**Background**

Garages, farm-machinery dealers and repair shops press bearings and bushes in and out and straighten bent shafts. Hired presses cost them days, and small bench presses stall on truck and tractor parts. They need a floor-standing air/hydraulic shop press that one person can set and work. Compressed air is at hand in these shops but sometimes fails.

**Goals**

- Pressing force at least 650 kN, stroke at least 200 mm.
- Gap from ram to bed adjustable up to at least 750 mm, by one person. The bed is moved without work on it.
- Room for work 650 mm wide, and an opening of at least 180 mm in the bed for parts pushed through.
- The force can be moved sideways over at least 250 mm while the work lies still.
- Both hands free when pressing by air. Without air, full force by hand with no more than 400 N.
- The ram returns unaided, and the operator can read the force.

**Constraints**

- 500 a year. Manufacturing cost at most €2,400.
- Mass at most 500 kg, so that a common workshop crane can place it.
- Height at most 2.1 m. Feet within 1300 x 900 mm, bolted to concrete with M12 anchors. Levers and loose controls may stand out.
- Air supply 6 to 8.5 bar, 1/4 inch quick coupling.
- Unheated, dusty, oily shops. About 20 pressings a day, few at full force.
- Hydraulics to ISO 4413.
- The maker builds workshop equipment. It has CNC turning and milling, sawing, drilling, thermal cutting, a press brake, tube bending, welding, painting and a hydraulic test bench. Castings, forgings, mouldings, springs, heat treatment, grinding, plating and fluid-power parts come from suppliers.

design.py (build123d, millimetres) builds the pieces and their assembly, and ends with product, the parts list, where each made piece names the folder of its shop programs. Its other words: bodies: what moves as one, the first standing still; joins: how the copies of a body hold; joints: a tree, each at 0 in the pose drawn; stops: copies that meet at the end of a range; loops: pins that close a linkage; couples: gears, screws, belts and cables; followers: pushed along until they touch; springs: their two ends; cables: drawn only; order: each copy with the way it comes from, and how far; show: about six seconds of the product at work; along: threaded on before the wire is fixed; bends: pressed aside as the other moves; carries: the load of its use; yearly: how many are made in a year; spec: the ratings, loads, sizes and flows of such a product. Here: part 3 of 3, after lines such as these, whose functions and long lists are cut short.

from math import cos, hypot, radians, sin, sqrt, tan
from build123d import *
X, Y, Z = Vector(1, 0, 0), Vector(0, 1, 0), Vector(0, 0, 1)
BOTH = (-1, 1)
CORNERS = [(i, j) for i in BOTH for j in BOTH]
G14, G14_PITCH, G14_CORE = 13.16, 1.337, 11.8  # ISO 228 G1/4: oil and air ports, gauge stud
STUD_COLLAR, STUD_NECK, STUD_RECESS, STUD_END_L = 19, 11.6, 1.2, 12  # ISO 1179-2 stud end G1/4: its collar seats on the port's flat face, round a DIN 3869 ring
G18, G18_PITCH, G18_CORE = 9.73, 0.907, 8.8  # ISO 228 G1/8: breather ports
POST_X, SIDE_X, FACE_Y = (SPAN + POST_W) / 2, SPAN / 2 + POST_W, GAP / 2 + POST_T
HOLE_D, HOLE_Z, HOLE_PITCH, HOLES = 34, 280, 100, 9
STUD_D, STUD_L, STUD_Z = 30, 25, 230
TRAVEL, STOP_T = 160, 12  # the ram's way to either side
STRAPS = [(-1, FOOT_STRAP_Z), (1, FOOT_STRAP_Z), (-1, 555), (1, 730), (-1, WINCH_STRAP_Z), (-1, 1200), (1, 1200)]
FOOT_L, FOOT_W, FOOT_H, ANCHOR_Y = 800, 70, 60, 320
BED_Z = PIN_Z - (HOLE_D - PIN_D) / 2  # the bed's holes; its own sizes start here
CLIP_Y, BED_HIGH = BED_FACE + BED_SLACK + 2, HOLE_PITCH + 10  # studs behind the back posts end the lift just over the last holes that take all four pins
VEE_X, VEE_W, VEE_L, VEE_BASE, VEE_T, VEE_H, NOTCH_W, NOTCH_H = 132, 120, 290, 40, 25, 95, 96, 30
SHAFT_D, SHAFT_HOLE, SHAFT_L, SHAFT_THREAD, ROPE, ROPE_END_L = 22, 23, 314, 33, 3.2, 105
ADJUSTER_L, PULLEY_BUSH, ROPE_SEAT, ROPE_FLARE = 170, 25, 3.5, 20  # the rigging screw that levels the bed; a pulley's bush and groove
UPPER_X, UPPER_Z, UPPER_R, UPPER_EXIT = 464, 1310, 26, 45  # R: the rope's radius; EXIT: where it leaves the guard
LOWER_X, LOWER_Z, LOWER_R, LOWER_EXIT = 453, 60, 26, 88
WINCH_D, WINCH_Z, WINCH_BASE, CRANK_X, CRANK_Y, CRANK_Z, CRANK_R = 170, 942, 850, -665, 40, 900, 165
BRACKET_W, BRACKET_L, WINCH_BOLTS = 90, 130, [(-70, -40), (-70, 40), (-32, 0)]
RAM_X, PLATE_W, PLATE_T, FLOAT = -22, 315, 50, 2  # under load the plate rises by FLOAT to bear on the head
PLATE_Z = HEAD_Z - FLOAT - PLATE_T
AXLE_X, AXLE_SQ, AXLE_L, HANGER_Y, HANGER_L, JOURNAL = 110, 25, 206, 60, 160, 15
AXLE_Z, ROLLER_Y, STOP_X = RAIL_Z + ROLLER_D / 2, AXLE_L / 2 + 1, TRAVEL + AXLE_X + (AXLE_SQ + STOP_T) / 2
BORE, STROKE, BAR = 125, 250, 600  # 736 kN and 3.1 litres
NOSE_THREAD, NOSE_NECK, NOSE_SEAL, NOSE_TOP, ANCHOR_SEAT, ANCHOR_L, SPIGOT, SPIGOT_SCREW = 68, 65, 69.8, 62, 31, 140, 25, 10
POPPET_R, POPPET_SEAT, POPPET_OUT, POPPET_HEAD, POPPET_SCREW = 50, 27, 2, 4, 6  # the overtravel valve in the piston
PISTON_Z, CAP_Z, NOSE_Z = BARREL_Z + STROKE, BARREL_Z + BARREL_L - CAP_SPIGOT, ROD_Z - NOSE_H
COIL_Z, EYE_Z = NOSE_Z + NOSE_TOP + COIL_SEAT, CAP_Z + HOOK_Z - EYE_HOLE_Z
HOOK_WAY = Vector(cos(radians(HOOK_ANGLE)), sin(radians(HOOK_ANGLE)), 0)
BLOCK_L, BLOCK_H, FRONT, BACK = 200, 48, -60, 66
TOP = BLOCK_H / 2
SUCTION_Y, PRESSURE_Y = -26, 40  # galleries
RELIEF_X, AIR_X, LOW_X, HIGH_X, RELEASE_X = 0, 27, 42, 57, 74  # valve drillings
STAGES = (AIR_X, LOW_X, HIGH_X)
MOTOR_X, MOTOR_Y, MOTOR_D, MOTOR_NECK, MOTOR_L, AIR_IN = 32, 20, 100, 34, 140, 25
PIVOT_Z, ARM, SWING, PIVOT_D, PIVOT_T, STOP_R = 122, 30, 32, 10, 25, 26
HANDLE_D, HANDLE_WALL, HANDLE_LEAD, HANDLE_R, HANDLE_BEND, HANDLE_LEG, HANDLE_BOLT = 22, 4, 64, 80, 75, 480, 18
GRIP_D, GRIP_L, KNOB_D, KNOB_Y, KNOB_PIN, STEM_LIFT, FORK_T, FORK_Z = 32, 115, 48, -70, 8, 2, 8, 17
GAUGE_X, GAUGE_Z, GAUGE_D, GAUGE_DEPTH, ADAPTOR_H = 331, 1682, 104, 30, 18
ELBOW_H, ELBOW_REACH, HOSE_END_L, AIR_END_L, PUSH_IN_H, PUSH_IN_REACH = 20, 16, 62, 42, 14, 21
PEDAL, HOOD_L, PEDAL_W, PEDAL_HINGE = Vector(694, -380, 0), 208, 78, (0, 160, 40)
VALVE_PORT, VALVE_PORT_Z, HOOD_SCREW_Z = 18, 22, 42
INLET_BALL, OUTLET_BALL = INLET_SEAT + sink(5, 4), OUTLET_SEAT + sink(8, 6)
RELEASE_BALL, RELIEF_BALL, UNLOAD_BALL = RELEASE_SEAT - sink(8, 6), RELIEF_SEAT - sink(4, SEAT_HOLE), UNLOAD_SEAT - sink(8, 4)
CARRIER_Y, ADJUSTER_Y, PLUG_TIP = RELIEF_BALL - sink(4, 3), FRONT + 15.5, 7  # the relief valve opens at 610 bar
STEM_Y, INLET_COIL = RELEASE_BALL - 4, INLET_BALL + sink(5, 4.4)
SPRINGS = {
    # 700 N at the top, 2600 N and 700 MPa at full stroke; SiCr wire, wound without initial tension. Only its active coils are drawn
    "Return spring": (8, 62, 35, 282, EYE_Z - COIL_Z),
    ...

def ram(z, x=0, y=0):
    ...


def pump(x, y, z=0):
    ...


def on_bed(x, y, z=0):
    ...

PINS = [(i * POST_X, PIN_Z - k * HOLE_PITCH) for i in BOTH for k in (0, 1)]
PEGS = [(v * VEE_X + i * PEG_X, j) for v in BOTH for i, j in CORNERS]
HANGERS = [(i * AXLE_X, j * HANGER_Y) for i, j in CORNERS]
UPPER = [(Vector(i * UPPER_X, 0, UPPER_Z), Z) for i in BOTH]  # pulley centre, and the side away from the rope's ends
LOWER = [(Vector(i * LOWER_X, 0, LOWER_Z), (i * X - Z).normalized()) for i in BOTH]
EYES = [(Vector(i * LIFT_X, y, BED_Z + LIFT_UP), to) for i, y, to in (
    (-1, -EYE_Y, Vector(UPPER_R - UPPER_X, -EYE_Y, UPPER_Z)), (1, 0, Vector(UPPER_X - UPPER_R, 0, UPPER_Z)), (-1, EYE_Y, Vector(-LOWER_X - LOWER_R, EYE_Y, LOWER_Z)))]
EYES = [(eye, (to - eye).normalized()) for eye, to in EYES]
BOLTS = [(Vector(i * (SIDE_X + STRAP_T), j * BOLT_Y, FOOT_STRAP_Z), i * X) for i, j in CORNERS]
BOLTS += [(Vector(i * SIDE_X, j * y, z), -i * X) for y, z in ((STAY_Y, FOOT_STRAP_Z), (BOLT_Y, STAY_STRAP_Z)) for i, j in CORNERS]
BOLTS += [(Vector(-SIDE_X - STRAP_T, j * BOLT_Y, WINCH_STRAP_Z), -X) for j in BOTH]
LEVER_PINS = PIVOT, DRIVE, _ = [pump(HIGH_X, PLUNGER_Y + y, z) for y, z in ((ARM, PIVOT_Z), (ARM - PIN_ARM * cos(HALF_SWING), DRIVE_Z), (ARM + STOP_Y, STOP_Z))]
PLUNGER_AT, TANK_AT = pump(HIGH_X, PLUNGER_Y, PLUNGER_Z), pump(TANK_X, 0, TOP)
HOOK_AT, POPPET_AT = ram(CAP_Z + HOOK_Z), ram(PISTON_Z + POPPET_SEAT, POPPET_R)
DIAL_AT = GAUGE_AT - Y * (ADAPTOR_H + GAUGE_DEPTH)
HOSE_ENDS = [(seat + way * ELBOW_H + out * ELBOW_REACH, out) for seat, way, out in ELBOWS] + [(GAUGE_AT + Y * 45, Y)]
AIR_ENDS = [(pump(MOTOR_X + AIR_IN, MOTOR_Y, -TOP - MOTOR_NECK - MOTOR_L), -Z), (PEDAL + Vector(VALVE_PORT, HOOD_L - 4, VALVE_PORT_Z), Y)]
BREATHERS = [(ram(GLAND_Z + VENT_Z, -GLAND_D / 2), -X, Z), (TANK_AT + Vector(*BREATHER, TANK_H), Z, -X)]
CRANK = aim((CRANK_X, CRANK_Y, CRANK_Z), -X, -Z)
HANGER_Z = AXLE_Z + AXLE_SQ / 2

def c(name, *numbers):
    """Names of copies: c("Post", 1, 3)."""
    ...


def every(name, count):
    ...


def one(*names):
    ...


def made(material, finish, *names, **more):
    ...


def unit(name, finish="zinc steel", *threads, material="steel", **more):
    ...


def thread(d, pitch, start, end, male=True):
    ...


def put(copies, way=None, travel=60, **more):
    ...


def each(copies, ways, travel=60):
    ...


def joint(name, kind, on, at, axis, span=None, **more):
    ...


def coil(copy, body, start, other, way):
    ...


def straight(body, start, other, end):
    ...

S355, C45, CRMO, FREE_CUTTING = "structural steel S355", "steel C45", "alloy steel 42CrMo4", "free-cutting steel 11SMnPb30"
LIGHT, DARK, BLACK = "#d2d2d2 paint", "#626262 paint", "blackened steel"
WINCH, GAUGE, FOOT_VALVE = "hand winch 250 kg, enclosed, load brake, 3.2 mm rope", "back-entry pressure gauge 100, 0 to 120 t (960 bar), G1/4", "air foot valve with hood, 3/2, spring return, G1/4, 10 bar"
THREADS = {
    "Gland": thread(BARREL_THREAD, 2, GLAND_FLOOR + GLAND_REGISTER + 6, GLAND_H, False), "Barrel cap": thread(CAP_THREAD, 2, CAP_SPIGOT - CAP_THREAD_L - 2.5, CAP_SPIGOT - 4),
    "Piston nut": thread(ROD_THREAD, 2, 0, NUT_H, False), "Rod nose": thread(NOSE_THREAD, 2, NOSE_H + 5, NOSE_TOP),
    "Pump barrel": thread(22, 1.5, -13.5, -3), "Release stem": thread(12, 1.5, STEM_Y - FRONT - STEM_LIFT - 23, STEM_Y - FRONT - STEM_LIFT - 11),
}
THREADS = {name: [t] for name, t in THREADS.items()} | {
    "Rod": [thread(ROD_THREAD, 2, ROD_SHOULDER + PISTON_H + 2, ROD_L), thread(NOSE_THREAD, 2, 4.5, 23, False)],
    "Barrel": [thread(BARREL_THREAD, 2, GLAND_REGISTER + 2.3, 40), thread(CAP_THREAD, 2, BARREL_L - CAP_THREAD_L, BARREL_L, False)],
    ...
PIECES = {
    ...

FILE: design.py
    **made(C45, BLACK, "Lifting bar", "Upper shaft", "Lower pin", "Axle", "Roller"),
    **made(C45, "steel", "Piston nut", "Ball carrier", "Spring nut", "Spring eye"),
    **made(CRMO, "steel", "Poppet", "Relief seat"),
    **made(C45, "zinc steel", "Pump barrel", "Release stem"),
    **made(C45, LIGHT, "Gland"),
    **made("ductile iron", "cast iron", "Piston"),
    **made(CRMO, LIGHT, "Barrel", "Barrel cap"),
    **made(CRMO, "chrome", "Rod", "Rod nose", "Saddle", "Plunger", "Handle"),
    **made(CRMO, "zinc steel", "Bed pin", "Lever pin"),
    **made(FREE_CUTTING, "zinc steel", "Peg", "Rope sleeve", "Pulley"),
    **made("PP", "black plastic", "Upper guard", "Lower guard"),
    **made("spring steel", "steel", *SPRINGS),
    **made("spring steel", "zinc steel", "Pin clip", flexible=True),

    **{name: {"bought": size} for size, *names in [
        ("ISO4017 M12x35", "Frame bolt"), (f"ISO4017 M12x{HANGER_L}", "Hanger bolt"), ("ISO4017 M10x25", "Mounting bolt"), (f"ISO4017 M10x{ANCHOR_L}", "Anchor bolt"), ("ISO4017 M6x40", "Handle bolt"),
        ("ISO7040 M12", "Frame nut"), ("ISO7040 M20", "Shaft nut"), ("ISO7040 M6", "Handle nut"), ("ISO4032 M12", "Hanger nut"), ("ISO4032 M20", "Gauge nut"),
        ("ISO7089 M12", "Frame washer", "Hanger washer"), ("ISO7089 M10", "Mounting washer"), ("ISO7089 M20", "Shaft washer"),
        ("ISO4762 M12x70", "Gland screw"), ("ISO4762 M8x50", "Tank screw"), ("ISO4762 M6x16", "Fork screw"), ("ISO4762 M4x12", "Hood screw"), ("TAPPING 2.9x25", "Guard screw"),
        ("ISO4026 M8x8", "Detent screw"), ("ISO4026 M8x25", "Saddle screw"), ("ISO4026 M12x10", "Relief screw"),
        ("BALL 4", "Relief ball"), ("BALL 5", "Inlet ball"), ("BALL 6", "Detent ball"), ("BALL 8", "Outlet ball", "Unloading ball", "Release ball"),
        ("ORING 139x3", "Gland seal"), ("ORING 119.5x3", "Cap seal"), ("ORING 70.5x3", "Piston inner seal"), ("ORING 64.5x3", "Nose seal"), ("ORING 19.3x2.2", "Port seal"),
        ("ORING 10.3x2", "Stem seal"), ("ORING 42x2", "Pump barrel seal"), ("ORING 31.5x3", "Large plunger seal"), ("ORING 6.5x2", "Small plunger seal"), ("ORING 14x2", "Tank seal"),
    ] for name in names},
    "Shaft circlip": unit("shaft circlip DIN 471 22 x 1.2, groove 21 x 1.3", BLACK, material="spring steel", flexible=True),
    "Roller circlip": unit("shaft circlip DIN 471 15 x 1, groove 14.3 x 1.1", BLACK, material="spring steel", flexible=True),
    "Lever circlip": unit("shaft circlip DIN 471 10 x 1, groove 9.6 x 1.1", BLACK, material="spring steel", flexible=True),
    "Crescent circlip": unit("crescent circlip for radial fitting, shaft 22 x 1.2, groove 19.8 x 1.3", BLACK, material="spring steel", flexible=True),
    "Bar shim": unit("shim rings DIN 988 22 x 30, a pack of 3 mm", BLACK),
    "Upper spring pin": unit("hardened dowel pin with pulling thread ISO 8735 10 x 100", "steel"),
    **{f"{place} bush": unit(f"wrapped composite bush {size}", "tin-plated steel", material="mild steel strip with sintered bronze and PTFE lining") for place, size in (
        ("Pulley", "22 x 25 x 25"), ("Roller", "15 x 17 x 15"), ("Rod", "90 x 95 x 20"))},
    "Piston seal": unit("hydraulic piston seal 110 x 125 x 10, polyurethane u-cup, 700 bar on a backup ring", "blue plastic", material="TPU"),
    "Rod seal": unit("double-lip wiper seal 90 x 98 x 6, polyurethane, 20 bar", "blue plastic", material="TPU"),
    "Stud seal": unit("profile sealing ring DIN 3869 14, 11.6 x 16.5 x 1.5", "black rubber", material="rubber NBR"),
    "Poppet screw": unit("hollow lock screw M8 x 6, through socket 4", BLACK, thread(8, 1.25, 0, -POPPET_SCREW)),
    "Strainer": unit("screw-in suction strainer G1/8, 150 micron gauze", "brass", thread(G18, G18_PITCH, 0, -8), material="brass"),
    "Knob pin": unit("slotted spring pin ISO 8752 3 x 20, heavy duty", BLACK, material="spring steel", flexible=True),
    "Lock screw": unit("set screw with nylon tip M8 x 10, socket 4", BLACK, thread(8, 1.25, 2, 10)),
    **{f"{place} backup ring": unit(f"scarf-cut backup ring {size}", "white plastic", material="acetal (POM)", flexible=True) for place, size in (
        ("Piston", "110 x 125 x 2"), ("Inner", "71.3 x 76 x 1.5"), ("Cap", "120.3 x 125 x 1.5"), ("Plunger", "6.7 x 10 x 1.2"))},
    "Plug seal": unit("flat sealing ring DIN 7603 10 x 14 x 1, copper", "copper", material="copper"),
    "Large plug seal": unit("flat sealing ring DIN 7603 16 x 20 x 1.5, copper", "copper", material="copper"),
    "Gauge seal": unit("gauge sealing washer for G1/4, nylon", "white plastic", material="PA6"),
    "Valve plug": unit("socket screw plug M10x1, 700 bar", BLACK, thread(10, 1, 0, -8)),
    "Gallery plug": unit("hexagon screw plug M10x1, 700 bar", "zinc steel", thread(10, 1, 0, -8)),
    "Passage plug": unit("taper screw plug DIN906 M8x1", BLACK, thread(8, 1, 0, -8)),
    "Cap plug": unit("socket screw plug G1/4, ISO 1179-2 stud end, 700 bar", BLACK, thread(G14, G14_PITCH, -2, -STUD_END_L)),
    "Relief plug": unit("screw plug DIN908 M16x1.5", BLACK, thread(16, 1.5, 0, -12)),
    "Filler plug": unit("vented filler plug M16x1.5", "zinc steel", thread(16, 1.5, 0, -12)),
    "Oil elbow": unit("hydraulic swivel elbow, G1/4 ISO 1179-2 stud end to G1/4 cone, 700 bar", BLACK, thread(G14, G14_PITCH, -2, -STUD_END_L), thread(G14, G14_PITCH, (ELBOW_REACH - 4, 0, ELBOW_H), (ELBOW_REACH + 10, 0, ELBOW_H))),
    "Oil hose end": unit("crimped swivel end of hydraulic hose DN8, G1/4, 700 bar", "zinc steel", thread(G14, G14_PITCH, 0, 10, False)),
    "Air hose end": unit("crimped male end of air hose, R1/4 taper with sealant, 20 bar", "zinc steel", thread(G14, G14_PITCH, 2, -10)),
    "Air regulator": unit("in-line air regulator, preset to 6 bar, R1/4 taper with sealant, 1/4 inch quick plug", "aluminium", thread(G14, G14_PITCH, 2, -10), material="aluminium", grams=150),
    "Breather elbow": unit("push-in elbow G1/8, 6 mm tube", "zinc steel", thread(G18, G18_PITCH, 0, -6), material="brass"),
    "Rope end": unit("swaged eye of 3.2 mm 7x19 wire rope, with sheath", "black plastic", material="wire rope", grams=40),
    "Rigging screw": unit("rigging screw M6, eye and swaged stud for 3.2 mm wire rope, 50 mm of take-up, with lock nut", grams=110),
    "Handle grip": unit("ribbed handle grip for 22 mm tube", "black rubber", material="rubber"),
    "Release knob": unit("fluted knob 48, bore 10, for a cross pin", "black plastic", material="PA6-GF30"),
    "Gauge adaptor": unit("bulkhead gauge adaptor G1/4, 700 bar", "zinc steel", thread(20, 2.5, 0, -42), thread(G14, G14_PITCH, -42, -55), thread(G14, G14_PITCH, ADAPTOR_H, ADAPTOR_H - 14, False)),
    "Gauge case": unit(GAUGE, "chrome", thread(G14, G14_PITCH, 0, -12.5), grams=450),
    "Gauge dial": unit(GAUGE, "black paint", material="aluminium"),
    "Gauge pointer": unit(GAUGE, "white paint", material="aluminium"),
    "Gauge glass": unit(GAUGE, "clear", material="glass"),
    "Air motor": unit("reciprocating air motor for hydraulic jacks, 100 : 1, 8.6 bar air, 700 bar oil, M22x1.5", "aluminium", thread(22, 1.5, 3, 12.5),
                      thread(G14, G14_PITCH, (AIR_IN, 0, -MOTOR_NECK - MOTOR_L), (AIR_IN, 0, 13 - MOTOR_NECK - MOTOR_L), False), material="aluminium", grams=2000),
    "Winch body": unit(WINCH, "black paint", *[thread(10, 1.5, (x, y, 0), (x, y, 24), False) for x, y in WINCH_BOLTS], grams=5500),
    "Winch crank": unit(WINCH),
    "Winch grip": unit(WINCH, "black plastic", material="PP"),
    "Foot valve body": unit(FOOT_VALVE, "black paint", *[thread(d, pitch, (x, HOOD_L - 4, z), (x, HOOD_L - 16, z), False) for d, pitch, x, z in (
        (G14, G14_PITCH, VALVE_PORT, VALVE_PORT_Z), (G14, G14_PITCH, -VALVE_PORT, VALVE_PORT_Z), (4, 0.7, VALVE_PORT, HOOD_SCREW_Z), (4, 0.7, -VALVE_PORT, HOOD_SCREW_Z))], material="aluminium"),
    "Foot valve hood": unit(FOOT_VALVE, "#b8b8b8 plastic", material="ABS"),
    "Foot valve pedal": unit(FOOT_VALVE, "black paint", material="aluminium"),
}
for name, threads in THREADS.items():
    PIECES[name]["threads"] = threads

FOUR, SIDES = (1, 2, 3, 4), [j * Y for _, j in CORNERS]
STAGE_NAMES = ("air", "low", "high")
PULLEYS = every("Pulley", 4)
GUARD_HALVES = every("Upper guard", 4) + every("Lower guard", 4)
CLIP_OUT, PIN_OUT = 60, 340
PINS_OUT = {**{f"clip {k}": CLIP_OUT for k in FOUR}, **{f"pin {k}": PIN_OUT for k in FOUR}}
BED_LOW = STUD_Z - (HOLE_D - STUD_D) / 2 - (BED_Z - HOLE_PITCH)
OPEN, WINCH_FEED = 360 * STEM_LIFT / 1.5, 0.14  # the release knob's turn; rope in mm for a degree of the crank
LEFT_END, RIGHT_END = -TRAVEL - RAM_X, TRAVEL - RAM_X
HOSE = [rim + way * HOSE_END_L for rim, way in HOSE_ENDS]
TUBE = [seat + way * PUSH_IN_H + out * PUSH_IN_REACH for seat, way, out in BREATHERS]

ROPE_ENDS = [eye + way * length for (eye, way), length in zip(EYES, (ROPE_END_L, ROPE_END_L, ADJUSTER_L))]
(LEFT_TOP, _), (RIGHT_TOP, _), (LEFT_LOW, _), (RIGHT_LOW, _) = UPPER + LOWER

product = {
    "name": "75 t air/hydraulic shop press",
    "yearly": 500,
    "pieces": PIECES,
    "bodies": {
        "frame": every("Post", 4),
        "bed": [copy for name, count in [("Bed plate", 2), ("Bed web", 2), ("Bed bar", 4), ("Lifting bar", 2), ("Spacer tube", 4), ("Rope sleeve", 2), ("Rope end", 2), ("Rigging screw", 1), ("Bar shim", 4), ("Shaft circlip", 4),
                                         ("Vee base", 2), ("Vee upright", 2), ("Peg", 8), ("Detent ball", 8), ("Detent spring", 8), ("Detent screw", 8)] for copy in every(name, count)],
        **{f"pin {k}": c("Bed pin", k) + c("Pin clip", k) for k in FOUR},
        **{f"clip {k}": c("Pin clip", k + 4) for k in FOUR},
        "crank": one("Winch crank", "Winch grip"),
        **{f"pulley {k}": [PULLEYS[k - 1], f"Pulley bush-{k}"] for k in FOUR},
        **{f"guard {k}": GUARD_HALVES[2 * k - 2:2 * k] + c("Guard screw", 2 * k - 1, 2 * k) for k in FOUR},
        "carriage": every("Axle", 2) + every("Roller circlip", 4),
        **{f"roller {k}": c("Roller", k) + c("Roller bush", k) for k in FOUR},
        "cylinder": one("Ram plate", "Gland", "Rod seal", "Rod bush", "Barrel", "Gland seal", "Barrel cap", "Cap seal", "Cap backup ring", "Spring eye", "Upper spring pin",
                        "Cap plug", "Oil elbow", "Oil hose end", "Breather elbow") + c("Stud seal", 1, 4)
        + c("Lock screw", 2) + every("Guide bar", 2) + [copy for name in ("Gland screw", "Hanger bolt", "Hanger nut", "Hanger washer") for copy in every(name, 4)],
        "ram": one("Rod", "Piston", "Piston inner seal", "Piston seal", "Piston backup ring", "Inner backup ring", "Piston nut", "Lock screw",
                   "Poppet screw", "Rod nose", "Nose seal", "Spring nut", "Anchor bolt", "Saddle", "Saddle screw") + c("Plug seal", 7),
        "poppet": one("Poppet"),
        "lever": every("Socket cheek", 2) + one("Socket tube", "Handle", "Handle bolt", "Handle nut", "Handle grip") + c("Lever pin", 2) + c("Lever circlip", 3, 4),
        "plunger": one("Plunger", "Small plunger seal", "Plunger backup ring"),
        "release": one("Release stem", "Stem seal", "Release knob", "Knob pin"),
        "release ball": one("Release ball"),
        **{f"{stage} inlet": c("Inlet ball", k) for k, stage in enumerate(STAGE_NAMES, 1)},
        **{f"{stage} outlet": c("Outlet ball", k) for k, stage in enumerate(STAGE_NAMES, 1)},
        "unloader": one("Unloading ball"),
        "relief": one("Relief ball", "Ball carrier"),
        "pointer": one("Gauge pointer"),
        "pedal": one("Foot valve pedal"),
    },
    "joins": [
        *[[a, b, "weld"] for a, b in [  # MIG fillets; 12 mm all round the vee uprights
            *[(f"Head plate-{2 - k % 2}", f"Post-{k}") for k in FOUR], *[(f"Bottom angle-{2 - k % 2}", f"Post-{k}") for k in FOUR],
            *[(f"Stop stud-{k}", f"Post-{k}") for k in FOUR], *[(f"Stay strap-{(k + 1) // 2}", f"Post-{k}") for k in FOUR],
            ("Stop stud-5", "Post-2"), ("Stop stud-6", "Post-4"),
            *[(f"Pulley lug-{k}", f"Strap-{(k + 1) // 2}") for k in FOUR], *[(f"Carriage stop-{k}", f"Rail-{4 - k % 2}") for k in FOUR],
            *[(f"Rail-{k}", f"Head plate-{2 - k % 2}") for k in FOUR], *[(f"Bed bar-{k}", f"Bed plate-{2 - k % 2}") for k in FOUR],
            *[(f"Strap-{n}", f"Post-{i + 1 + k}") for n, (i, _) in enumerate(STRAPS, 1) for k in (1, 2)],
            *[pair for k in (1, 2) for pair in [
                ("End plate-1", f"Post-{k}"), ("End plate-2", f"Post-{k + 2}"), ("Pump shelf-1", f"Post-{k + 2}"), ("Head web-1", f"Head plate-{k}"), (f"Crown bar-{k}", f"Head plate-{k}"),
                ("Bed web-1", f"Bed plate-{k}"), ("Bed web-2", f"Bed plate-{k}"), (f"Vee upright-{k}", f"Vee base-{k}"),
                (f"Guide bar-{k}", "Ram plate-1"), (f"Socket cheek-{k}", "Socket tube-1")]],
            one("Pivot post", "Valve block"), one("Tank floor", "Tank tube"), one("Tank lid", "Tank tube")]],
        *[[f"Vee base-{k}", f"Bed plate-{n}", "rests"] for k in (1, 2) for n in (1, 2)],
        *[[eye, f"Rope sleeve-{n}", "linked"] for eye, n in (("Rope end-1", 1), ("Rope end-2", 2), ("Rigging screw-1", 1))],
        *[[f"Pulley bush-{k}", PULLEYS[k - 1], "press"] for k in FOUR], *[[f"Roller bush-{k}", f"Roller-{k}", "press"] for k in FOUR],
        [*one("Rod bush", "Gland"), "press"], [*one("Relief seat", "Valve block"), "press"],
        *[[f"Pin clip-{k}", f"Bed pin-{k}", "snap"] for k in FOUR],
        *[[f"{clip}-{k + 1}", f"{shaft}-{k // 2 + 1}", "snap"] for clip, shaft, count in (
            ("Shaft circlip", "Lifting bar", 4), ("Crescent circlip", "Upper shaft", 4), ("Roller circlip", "Axle", 4), ("Lever circlip", "Lever pin", 6)) for k in range(count)],
        *[[*one(ring, seat), "press"] for ring, seat in (("Rod seal", "Gland"), ("Cap seal", "Barrel cap"), ("Piston seal", "Piston"), ("Piston inner seal", "Rod"), ("Nose seal", "Rod nose"),
                                                         ("Large plunger seal", "Pump barrel"), ("Small plunger seal", "Plunger"), ("Stem seal", "Release stem"))],
        [*one("Handle grip", "Handle"), "press"], [*one("Knob pin", "Release stem"), "press"],
    ],
    "joints": [
        *[joint(f"pin {k}", "slide", "frame", (x, 0, z), -Y, [0, PIN_OUT], comes_out=True, after={f"clip {k}": CLIP_OUT}) for k, (x, z) in enumerate(PINS, 1)],
        *[joint(f"clip {k}", "slide", "frame", (x, CLIP_Y, z), X * x / POST_X, [0, CLIP_OUT], loose=True) for k, (x, z) in enumerate(PINS, 1)],
        joint("crank", "hinge", "frame", CRANK.position, X, [BED_LOW / WINCH_FEED, BED_HIGH / WINCH_FEED], after=PINS_OUT, holds_by=one("Winch crank", "Winch body")),
        joint("bed", "slide", "frame", on_bed(0, 0), Z, [BED_LOW, BED_HIGH]),
        *[joint(f"pulley {k}", "hinge", "frame", centre, Y) for k, (centre, _) in enumerate(UPPER + LOWER, 1)],
        *[joint(f"guard {k}", "hinge", "frame", centre, Y, slack=True) for k, (centre, _) in enumerate(UPPER + LOWER, 1)],
        joint("carriage", "slide", "frame", ram(AXLE_Z), X, [LEFT_END, RIGHT_END]),
        *[joint(f"roller {k}", "hinge", "carriage", ram(AXLE_Z, i * AXLE_X, j * ROLLER_Y), Y) for k, (i, j) in enumerate(CORNERS, 1)],
        joint("cylinder", "slide", "carriage", ram(PLATE_Z), Z, [0, FLOAT], holds_by="load"),
        joint("ram", "slide", "cylinder", ram(PISTON_Z), -Z, [0, STROKE], holds_by="load"),
        joint("poppet", "slide", "ram", POPPET_AT, Z, [0, POPPET_OUT]),
        joint("lever", "hinge", "frame", PIVOT, -X, [0, SWING], holds_by="hand"),
        joint("plunger", "slide", "frame", PLUNGER_AT, Z),
        joint("release", "screw", "frame", pump(RELEASE_X, FRONT), -Y, [0, OPEN], pitch=1.5),
        joint("release ball", "slide", "frame", pump(RELEASE_X, RELEASE_BALL), -Y, [0, STEM_LIFT], holds_by="load", after={"release": OPEN}),
        *[joint(f"{stage} {valve}", "slide", "frame", pump(x, y), Y, [0, 2], holds_by="load") for stage, x in zip(STAGE_NAMES, STAGES) for valve, y in (("inlet", INLET_BALL), ("outlet", OUTLET_BALL))],
        joint("unloader", "slide", "frame", pump(HIGH_X, SUCTION_Y, UNLOAD_BALL), -Z, [0, 2], holds_by="load"),
        joint("relief", "slide", "frame", pump(RELIEF_X, RELIEF_BALL), -Y, [0, 0.5], holds_by="load"),
        joint("pointer", "hinge", "frame", DIAL_AT, Y, [0, 270], holds_by="load"),
        joint("pedal", "hinge", "frame", PEDAL + PEDAL_HINGE, X, [0, 4.8], holds_by=one("Foot valve pedal", "Foot valve body")),  # the valve's own spring holds it up
    ],

    "stops": [{"joint": name, "at": at, "between": pair} for name, at, pair in [
        ("crank", BED_LOW / WINCH_FEED, one("Bed plate", "Stop stud")), ("crank", BED_HIGH / WINCH_FEED, ["Bed plate-2", "Stop stud-5"]),
        ("carriage", LEFT_END, one("Guide bar", "Carriage stop")), ("carriage", RIGHT_END, ["Guide bar-2", "Carriage stop-3"]),
        ("cylinder", FLOAT, one("Ram plate", "Head plate")), ("ram", 0, one("Rod", "Barrel cap")), ("ram", STROKE, one("Piston", "Gland")),
        ("lever", 0, ["Socket cheek-1", "Lever pin-3"]), ("lever", SWING, ["Socket cheek-1", "Lever pin-3"]),
        ("release", OPEN, one("Release stem", "Release fork"))]],
    "loops": [{"between": ["plunger", "lever"], "at": DRIVE, "axis": X, "type": "slot", "along": Y}],
    "followers": [{"joint": "poppet", "between": one("Poppet", "Gland"), "toward": -1}],
    "couples": [
        {"follows": "bed", "drive": "crank", "ratio": WINCH_FEED, "cable": True},
        *[{"follows": f"roller {k}", "drive": "carriage", "friction": True, "between": [f"Roller-{k}", f"Rail-{2 - k % 2}"]} for k in FOUR],
    ],
    "bends": [[f"Pin clip-{k + 4}", f"Bed pin-{k}"] for k in FOUR],
    "springs": [
        coil("Return spring-1", "ram", ram(COIL_Z), "cylinder", Z),
        coil("Poppet spring-1", "poppet", POPPET_AT + Z * POPPET_HEAD, "ram", Z),
        *[coil(f"Hanger spring-{k}", "carriage", ram(HANGER_Z, x, y), "cylinder", Z) for k, (x, y) in enumerate(HANGERS, 1)],
        *[coil(f"Detent spring-{k}", "bed", on_bed(x, j * (VEE_L / 2 - 8), VEE_BASE / 2), "bed", -j * Y) for k, (x, j) in enumerate(PEGS, 1)],
        *[coil(f"Inlet spring-{k}", f"{stage} inlet", pump(x, INLET_COIL), f"{stage} outlet", Y) for k, (stage, x) in enumerate(zip(STAGE_NAMES, STAGES), 1)],
        *[coil(f"Outlet spring-{k}", "frame", pump(x, BACK - PLUG_TIP), f"{stage} outlet", -Y) for k, (stage, x) in enumerate(zip(STAGE_NAMES, STAGES), 1)],
        coil("Unloading spring-1", "frame", pump(HIGH_X, SUCTION_Y, PLUG_TIP - TOP), "unloader", Z),
        coil("Relief spring-1", "relief", pump(RELIEF_X, CARRIER_Y - 3), "frame", -Y),
    ],
    "cables": [
        {"d": 16, "finish": "black rubber", "through": [  # oil hose, pump to ram, 700 bar
            ["frame", HOSE[1], Z], ["frame", (600, 92, 1745), (-1, 0, 1.6)], ["frame", (475, 94, 1822), -X], ["frame", (290, 94, 1797), (-3, 0, -1)], ["frame", (100, 96, 1760), -X],
            ["cylinder", ram(1750, -170, 80), (-2, -1, 0)], ["cylinder", ram(1823, -197), (1, 0, 2)], ["cylinder", HOSE[0], X]]},
        {"d": 16, "finish": "black rubber", "through": [  # oil hose, pump to gauge, 700 bar
            ["frame", HOSE[2], Z], ["frame", (560, 92, 1740), (-1, 0, 3)], ["frame", (475, 94, 1800), -X], ["frame", (335, 65, 1745), (-1, -2, -2)], ["frame", HOSE[3], -Y]]},
        {"d": 6, "finish": "black plastic", "through": [  # breather tube, ram to tank; it sags in the head, in front of the barrel's way
            ["cylinder", TUBE[0], Z], ["cylinder", (TUBE[0].X, 0, 1690), Z], ["cylinder", ram(1750, -20, -92), X], ["frame", (225, -80, 1710), (3, 1, 1)], ["frame", (311, 0, 1852), (2, 0, 0.7)], ["frame", TUBE[1], X]]},
        {"d": 15, "finish": "black rubber", "through": [  # air hose, motor to foot valve
            ["frame", AIR_ENDS[0][0] - Z * AIR_END_L, -Z], ["frame", (585, 15, 1090), (-0.15, 0, -1)], ["frame", (529, 0, 720), -Z], ["frame", (543, 0, 420), (0.2, 0, -1)],
            ["frame", (612, -10, 240), (0.4, 0, -1)], ["frame", (700, -45, 55), (0.2, -0.5, -1)], ["frame", AIR_ENDS[1][0] + Y * AIR_END_L, -Y]]},
        {"d": ROPE, "finish": "steel", "through": [
            ["crank", (-SIDE_X - 40, CRANK_Y, CRANK_Z), (1, -1, 1)], *straight("frame", Vector(-UPPER_X - UPPER_R, -20, WINCH_Z + 50), "frame", LEFT_TOP - X * UPPER_R), ["frame", LEFT_TOP + Z * UPPER_R, X],
            *straight("frame", LEFT_TOP + X * UPPER_R, "bed", ROPE_ENDS[0])]},
        {"d": ROPE, "finish": "steel", "through": [  # levelling rope
            *straight("bed", ROPE_ENDS[2], "frame", LEFT_LOW - X * LOWER_R), *straight("frame", LEFT_LOW - Z * LOWER_R, "frame", RIGHT_LOW - Z * LOWER_R),
            *straight("frame", RIGHT_LOW + X * LOWER_R, "frame", RIGHT_TOP + X * UPPER_R), ["frame", RIGHT_TOP + Z * UPPER_R, -X],
            *straight("frame", RIGHT_TOP - X * UPPER_R, "bed", ROPE_ENDS[1])]},
    ],
    "order": [
        # Frame weldment
        put(one("Head plate")), put(c("Post", 1, 3), Y), put(c("Rail", 1, 3) + one("Crown bar"), Y), put(c("Carriage stop", 1, 3), Y), put(one("Bottom angle"), Y),
        put(every("Strap", 7) + every("End plate", 2) + one("Head web", "Pump shelf"), Y, 250), put(c("Pulley lug", 1, 2), X), put(c("Pulley lug", 3, 4), -X),
        put(c("Bottom angle", 2), Y), put(c("Post", 2, 4), Y),
        {"group": "back plate", "steps": [put(c("Head plate", 2)), put(c("Rail", 2, 4) + c("Crown bar", 2), -Y), put(c("Carriage stop", 2, 4), -Y)]}, put(["@back plate"], Y),
        *each(every("Stay strap", 2), (-X, X)), *each(every("Stop stud", 6), SIDES + [Y, Y]),
        # Ram
        {"group": "piston", "steps": [put(one("Piston")), *[put([copy], Z, 90) for copy in one("Poppet", "Poppet spring", "Poppet screw")], *[put([copy], -Z, 30) for copy in one("Piston seal", "Piston backup ring")]]},
        {"group": "nose", "steps": [put(one("Rod nose")), put(one("Nose seal"), Z)]},
        {"group": "rod", "steps": [
            put(one("Rod")), put(one("Inner backup ring"), Z, 100), put(one("Piston inner seal"), Z, 100), put(["@piston"], Z, 120), put(one("Piston nut"), Z), put(one("Lock screw"), Y), put(["@nose"], -Z)]},
        {"group": "gland", "steps": [put(one("Gland")), put(one("Rod seal"), -Z), put(one("Rod bush", "Gland seal"), Z)]},
        {"group": "plate", "steps": [put(one("Ram plate")), put(every("Guide bar", 2), Z)]},
        {"group": "ram", "steps": [  # built on its cap, which stays upside down in the fixture until the anchor bolt holds the spring
            put(one("Barrel cap")), put(one("Cap backup ring"), -Z), put(one("Cap seal"), -Z),
            put(one("Spring eye"), -Z, 100), put(one("Upper spring pin"), HOOK_WAY, 130), put(c("Stud seal", 4), HOOK_WAY), put(one("Cap plug"), HOOK_WAY),
            put(one("Return spring"), -Z), put(one("Spring nut"), -Z),  # the slack spring is screwed on to the pinned eye, and the nut into the spring
            put(one("Barrel"), -Z, 480), put(["@rod"], -Z, 480), put(["@gland"], -Z, 150), put(c("Lock screw", 2), Y),
            put(c("Plug seal", 7), -Z), put(one("Anchor bolt"), -Z, 180),  # it reaches the slack spring's nut and draws it 93 mm down
            put(one("Saddle"), -Z), put(one("Saddle screw"), Y), put(one("Breather elbow"), -X), put(["@plate"], Z, 420), put(every("Gland screw", 4), -Z, 90)]},
        put(["@ram"], path=[(0, 0, -420), (0, -300, 0)]), put(every("Hanger nut", 4), Z, 330),
        *[step for k, i in enumerate(BOTH, 1) for step in (  # the axles go in beside the crown bars and are rolled to the ram
            *[{"group": f"roller {n}", "steps": [put(c("Roller", n)), put(c("Roller bush", n), Y)]} for n in (2 * k - 1, 2 * k)],
            {"group": f"axle {k}", "steps": [put(c("Axle", k)), *each([f"@roller {2 * k - 1}", f"@roller {2 * k}"], (-Y, Y)), *each(c("Roller circlip", 2 * k - 1, 2 * k), (-Y, Y), 6)]},
            put([f"@axle {k}"], path=[(i * (250 - AXLE_X) - RAM_X, 0, 0), (0, 0, 300)]))],
        put(every("Hanger spring", 4), Z, 200), put(every("Hanger washer", 4), Z, 200), put(every("Hanger bolt", 4), Z, 300),
        # The bed goes in on end and is swung level round the posts
        {"group": "bed", "steps": [put(one("Bed plate")), put(c("Bed bar", 1, 3) + every("Bed web", 2), Y, 260),
                                   {"group": "bed back", "steps": [put(c("Bed plate", 2)), put(c("Bed bar", 2, 4), -Y)]}, put(["@bed back"], Y)]},
        put(["@bed"], path=[(0, 0, -200), (0, -400, 0)], turn={"at": (0, 0, BED_Z - 70), "axis": Y, "angle": 90}),
        put(every("Bed pin", 4), -Y, PIN_OUT), *each(every("Pin clip", 8), (-X, -X, X, X) * 2),
        *each(every("Foot", 2), (-X, X)), *each(every("Stay", 4), (-X, -X, X, X)), put(one("Winch bracket"), -X),
        *[step for k, (_, way) in enumerate(BOLTS, 1) for step in (put(c("Frame bolt", k), way, 130), put(c("Frame washer", k), -way, 24), put(c("Frame nut", k), -way, 22))],
        # Bed lift
        *[step for k, eyes in ((1, one("Rope end", "Rigging screw")), (2, c("Rope end", 2))) for step in (
            {"group": f"sleeve {k}", "steps": [put(c("Rope sleeve", k)), *each(eyes, (-Y, Y), 20)]},
            put([f"@sleeve {k}"], Z, 260), put(c("Spacer tube", 2 * k - 1, 2 * k), Z, 100), put(c("Lifting bar", k), -Y, 300))],
        *[step for k in FOUR for step in (
            {"group": f"sheave {k}", "steps": [put([PULLEYS[k - 1]]), put(c("Pulley bush", k), Y), *each(GUARD_HALVES[2 * k - 2:2 * k], (-Y, Y)), *each(c("Guard screw", 2 * k - 1, 2 * k), (-Y, Y))]},
            put([f"@sheave {k}"], X if k % 2 else -X, 110))],
        put(every("Upper shaft", 2), -Y, 300), put(every("Lower pin", 2), path=[(0, -62, 0), (0, 0, 60), (0, 0, 60)]),
        *each(every("Bar shim", 4), SIDES), *each(every("Shaft circlip", 8), SIDES * 2, 6), *[put(c("Crescent circlip", 2 * k - 1, 2 * k), path=[(0, 0, 60), (i * 120, 0, 0)]) for k, i in enumerate(BOTH, 1)],
        *each(every("Shaft washer", 4), SIDES), *each(every("Shaft nut", 4), SIDES),
        put(one("Winch body", "Winch crank", "Winch grip"), -X, 150), put(every("Mounting washer", 3), -Z, 10), put(every("Mounting bolt", 3), -Z, 30),
        # Pump
        {"group": "tank", "steps": [put(one("Tank tube")), put(one("Tank floor"), -Z), put(one("Tank lid"), Z), put(c("Large plug seal", 2), Z), put(one("Filler plug"), Z), put(c("Breather elbow", 2), Z)]},
        {"group": "stem", "steps": [put(one("Release stem")), put(one("Stem seal"), Y)]},
        {"group": "plunger", "steps": [put(one("Plunger")), put(one("Plunger backup ring"), -Z), put(one("Small plunger seal"), -Z)]},
        # Each port seal goes over a thimble on to the neck of its stud, and is oiled, before the stud is screwed in
        {"group": "pump barrel", "steps": [put(one("Pump barrel")), put(one("Port seal"), -Z)]},
        {"group": "motor", "steps": [put(one("Air motor")), put(c("Port seal", 2), Z)]},
        {"group": "socket", "steps": [put(one("Socket tube")), *each(every("Socket cheek", 2), (X, -X))]},
        {"group": "pump", "steps": [
            put(one("Valve block")), put(one("Pivot post"), Z), put(one("Relief seat"), Y, 80),
            *[put(every(name, 3), Y, 100) for name in ("Inlet ball", "Inlet spring", "Outlet ball", "Outlet spring", "Plug seal", "Valve plug")],
            *[put([copy], -Z) for copy in ("Unloading ball-1", "Unloading spring-1", "Plug seal-4", "Valve plug-4")],
            put(c("Plug seal", 5, 6), X), put(every("Gallery plug", 2), X), put(every("Passage plug", 3), -Y),
            *[put([copy], -Y, 80) for copy in one("Relief ball", "Ball carrier", "Relief spring", "Relief screw", "Large plug seal", "Relief plug", "Release ball")],
            put(["@stem"], -Y), put(one("Release fork"), Z), put(one("Fork screw"), -Y), put(one("Release knob"), -Y), put(one("Knob pin"), X),
            put(one("Pump barrel seal", "Tank seal"), Z), put(["@pump barrel"], path=[(0, 0, 18), (0, -90, 0)]), put(one("Large plunger seal"), Z), put(["@plunger"], Z, 90),
            put(["@socket"], Z), put(every("Lever pin", 3), X), *each(every("Lever circlip", 6), (-X, X) * 3, 6),
            put(c("Stud seal", 2, 3), Y), put(c("Oil elbow", 2, 3), Y), put(one("Strainer"), Z), put(["@tank"], Z, 80), put(every("Tank screw", 2), -Z), put(["@motor"], -Z)]},
        put(["@pump"], X, 260), *[put(c(name, 4, 5, 6), path=[(0, 0, -40), (-150, 0, 0), (0, -200, 0)]) for name in ("Mounting washer", "Mounting bolt")],
        put(one("Handle"), -Y), put(one("Handle bolt"), Z), put(one("Handle nut"), -Z, 12), put(one("Handle grip"), (0, -cos(radians(HANDLE_BEND)), -sin(radians(HANDLE_BEND))), 120),

        # Gauge, hoses and vee blocks
        put(one("Gauge adaptor"), -Y), put(one("Gauge nut"), Y, 40), put(one("Gauge seal"), -Y), put(one("Gauge case", "Gauge dial", "Gauge pointer", "Gauge glass"), -Y),
        put(one("Stud seal"), Z), put(one("Oil elbow"), Z), *each(every("Oil hose end", 4), [way for _, way in HOSE_ENDS], 20),
        put(one("Foot valve body", "Foot valve hood", "Foot valve pedal"), Z, 150), put(every("Hood screw", 2), Y), *each(every("Air hose end", 2), (-Z, Y), 20), put(one("Air regulator"), Y),
        *[step for k in (1, 2) for step in (
            {"group": f"vee {k}", "steps": [put(c("Vee base", k)), put(c("Vee upright", k), Z), put(c("Peg", *range(4 * k - 3, 4 * k + 1)), Z),
                                            *[put(c(name, 4 * k - 3 + n, 4 * k - 1 + n), SIDES[n]) for name in ("Detent ball", "Detent spring", "Detent screw") for n in (0, 1)]]},
            put([f"@vee {k}"], path=[(0, 0, 20), (0, -320, 0)]))],
    ],
    "show": [
        {"move": {"carriage": -RAM_X}, "seconds": 0.6},
        {"move": {"pedal": 4.8}, "seconds": 0.2},
        {"move": {"ram": 170}, "seconds": 1.3},
        {"move": {"pedal": 0, "lever": SWING}, "seconds": 0.5},
        {"move": {"lever": 0, "ram": 171, "pointer": 80}, "seconds": 0.5},
        {"move": {"lever": SWING}, "seconds": 0.5},
        {"move": {"lever": 0, "ram": 172, "pointer": 169}, "seconds": 0.5},
        {"move": {"release": 360, "pointer": 0}, "seconds": 0.6},
        {"move": {"ram": 0}, "seconds": 1.3},
    ],
    "carries": [{"on": every("Vee upright", 2), "newtons": 736000}],  # the ram pushes and the head takes its reaction, so none of this reaches the floor
    "spec": {
        "size": [None, FOOT_L, 1896], "grams": 510000,
        "loads": [{"in": "Barrel-1", "bar": BAR}, {"in": "Valve block-1", "bar": BAR}, {"joint": "lever", "newtons": 400}],
        "flows": [
            {"of": "oil", "bar": BAR, "in": pump(RELEASE_X, BACK - 14), "out": pump(RELIEF_X, SUCTION_Y, TOP - 5), "open": {"release": OPEN, "release ball": STEM_LIFT}, "shut": {"release": 0}},
            *[{"of": "oil", "bar": BAR, "in": pump(RELIEF_X, SUCTION_Y, TOP - 5), "out": pump(RELEASE_X, BACK - 14), "open": {f"{stage} inlet": 2, f"{stage} outlet": 2}, "shut": {f"{stage} outlet": 0}} for stage in STAGE_NAMES],
        ],
    },
}
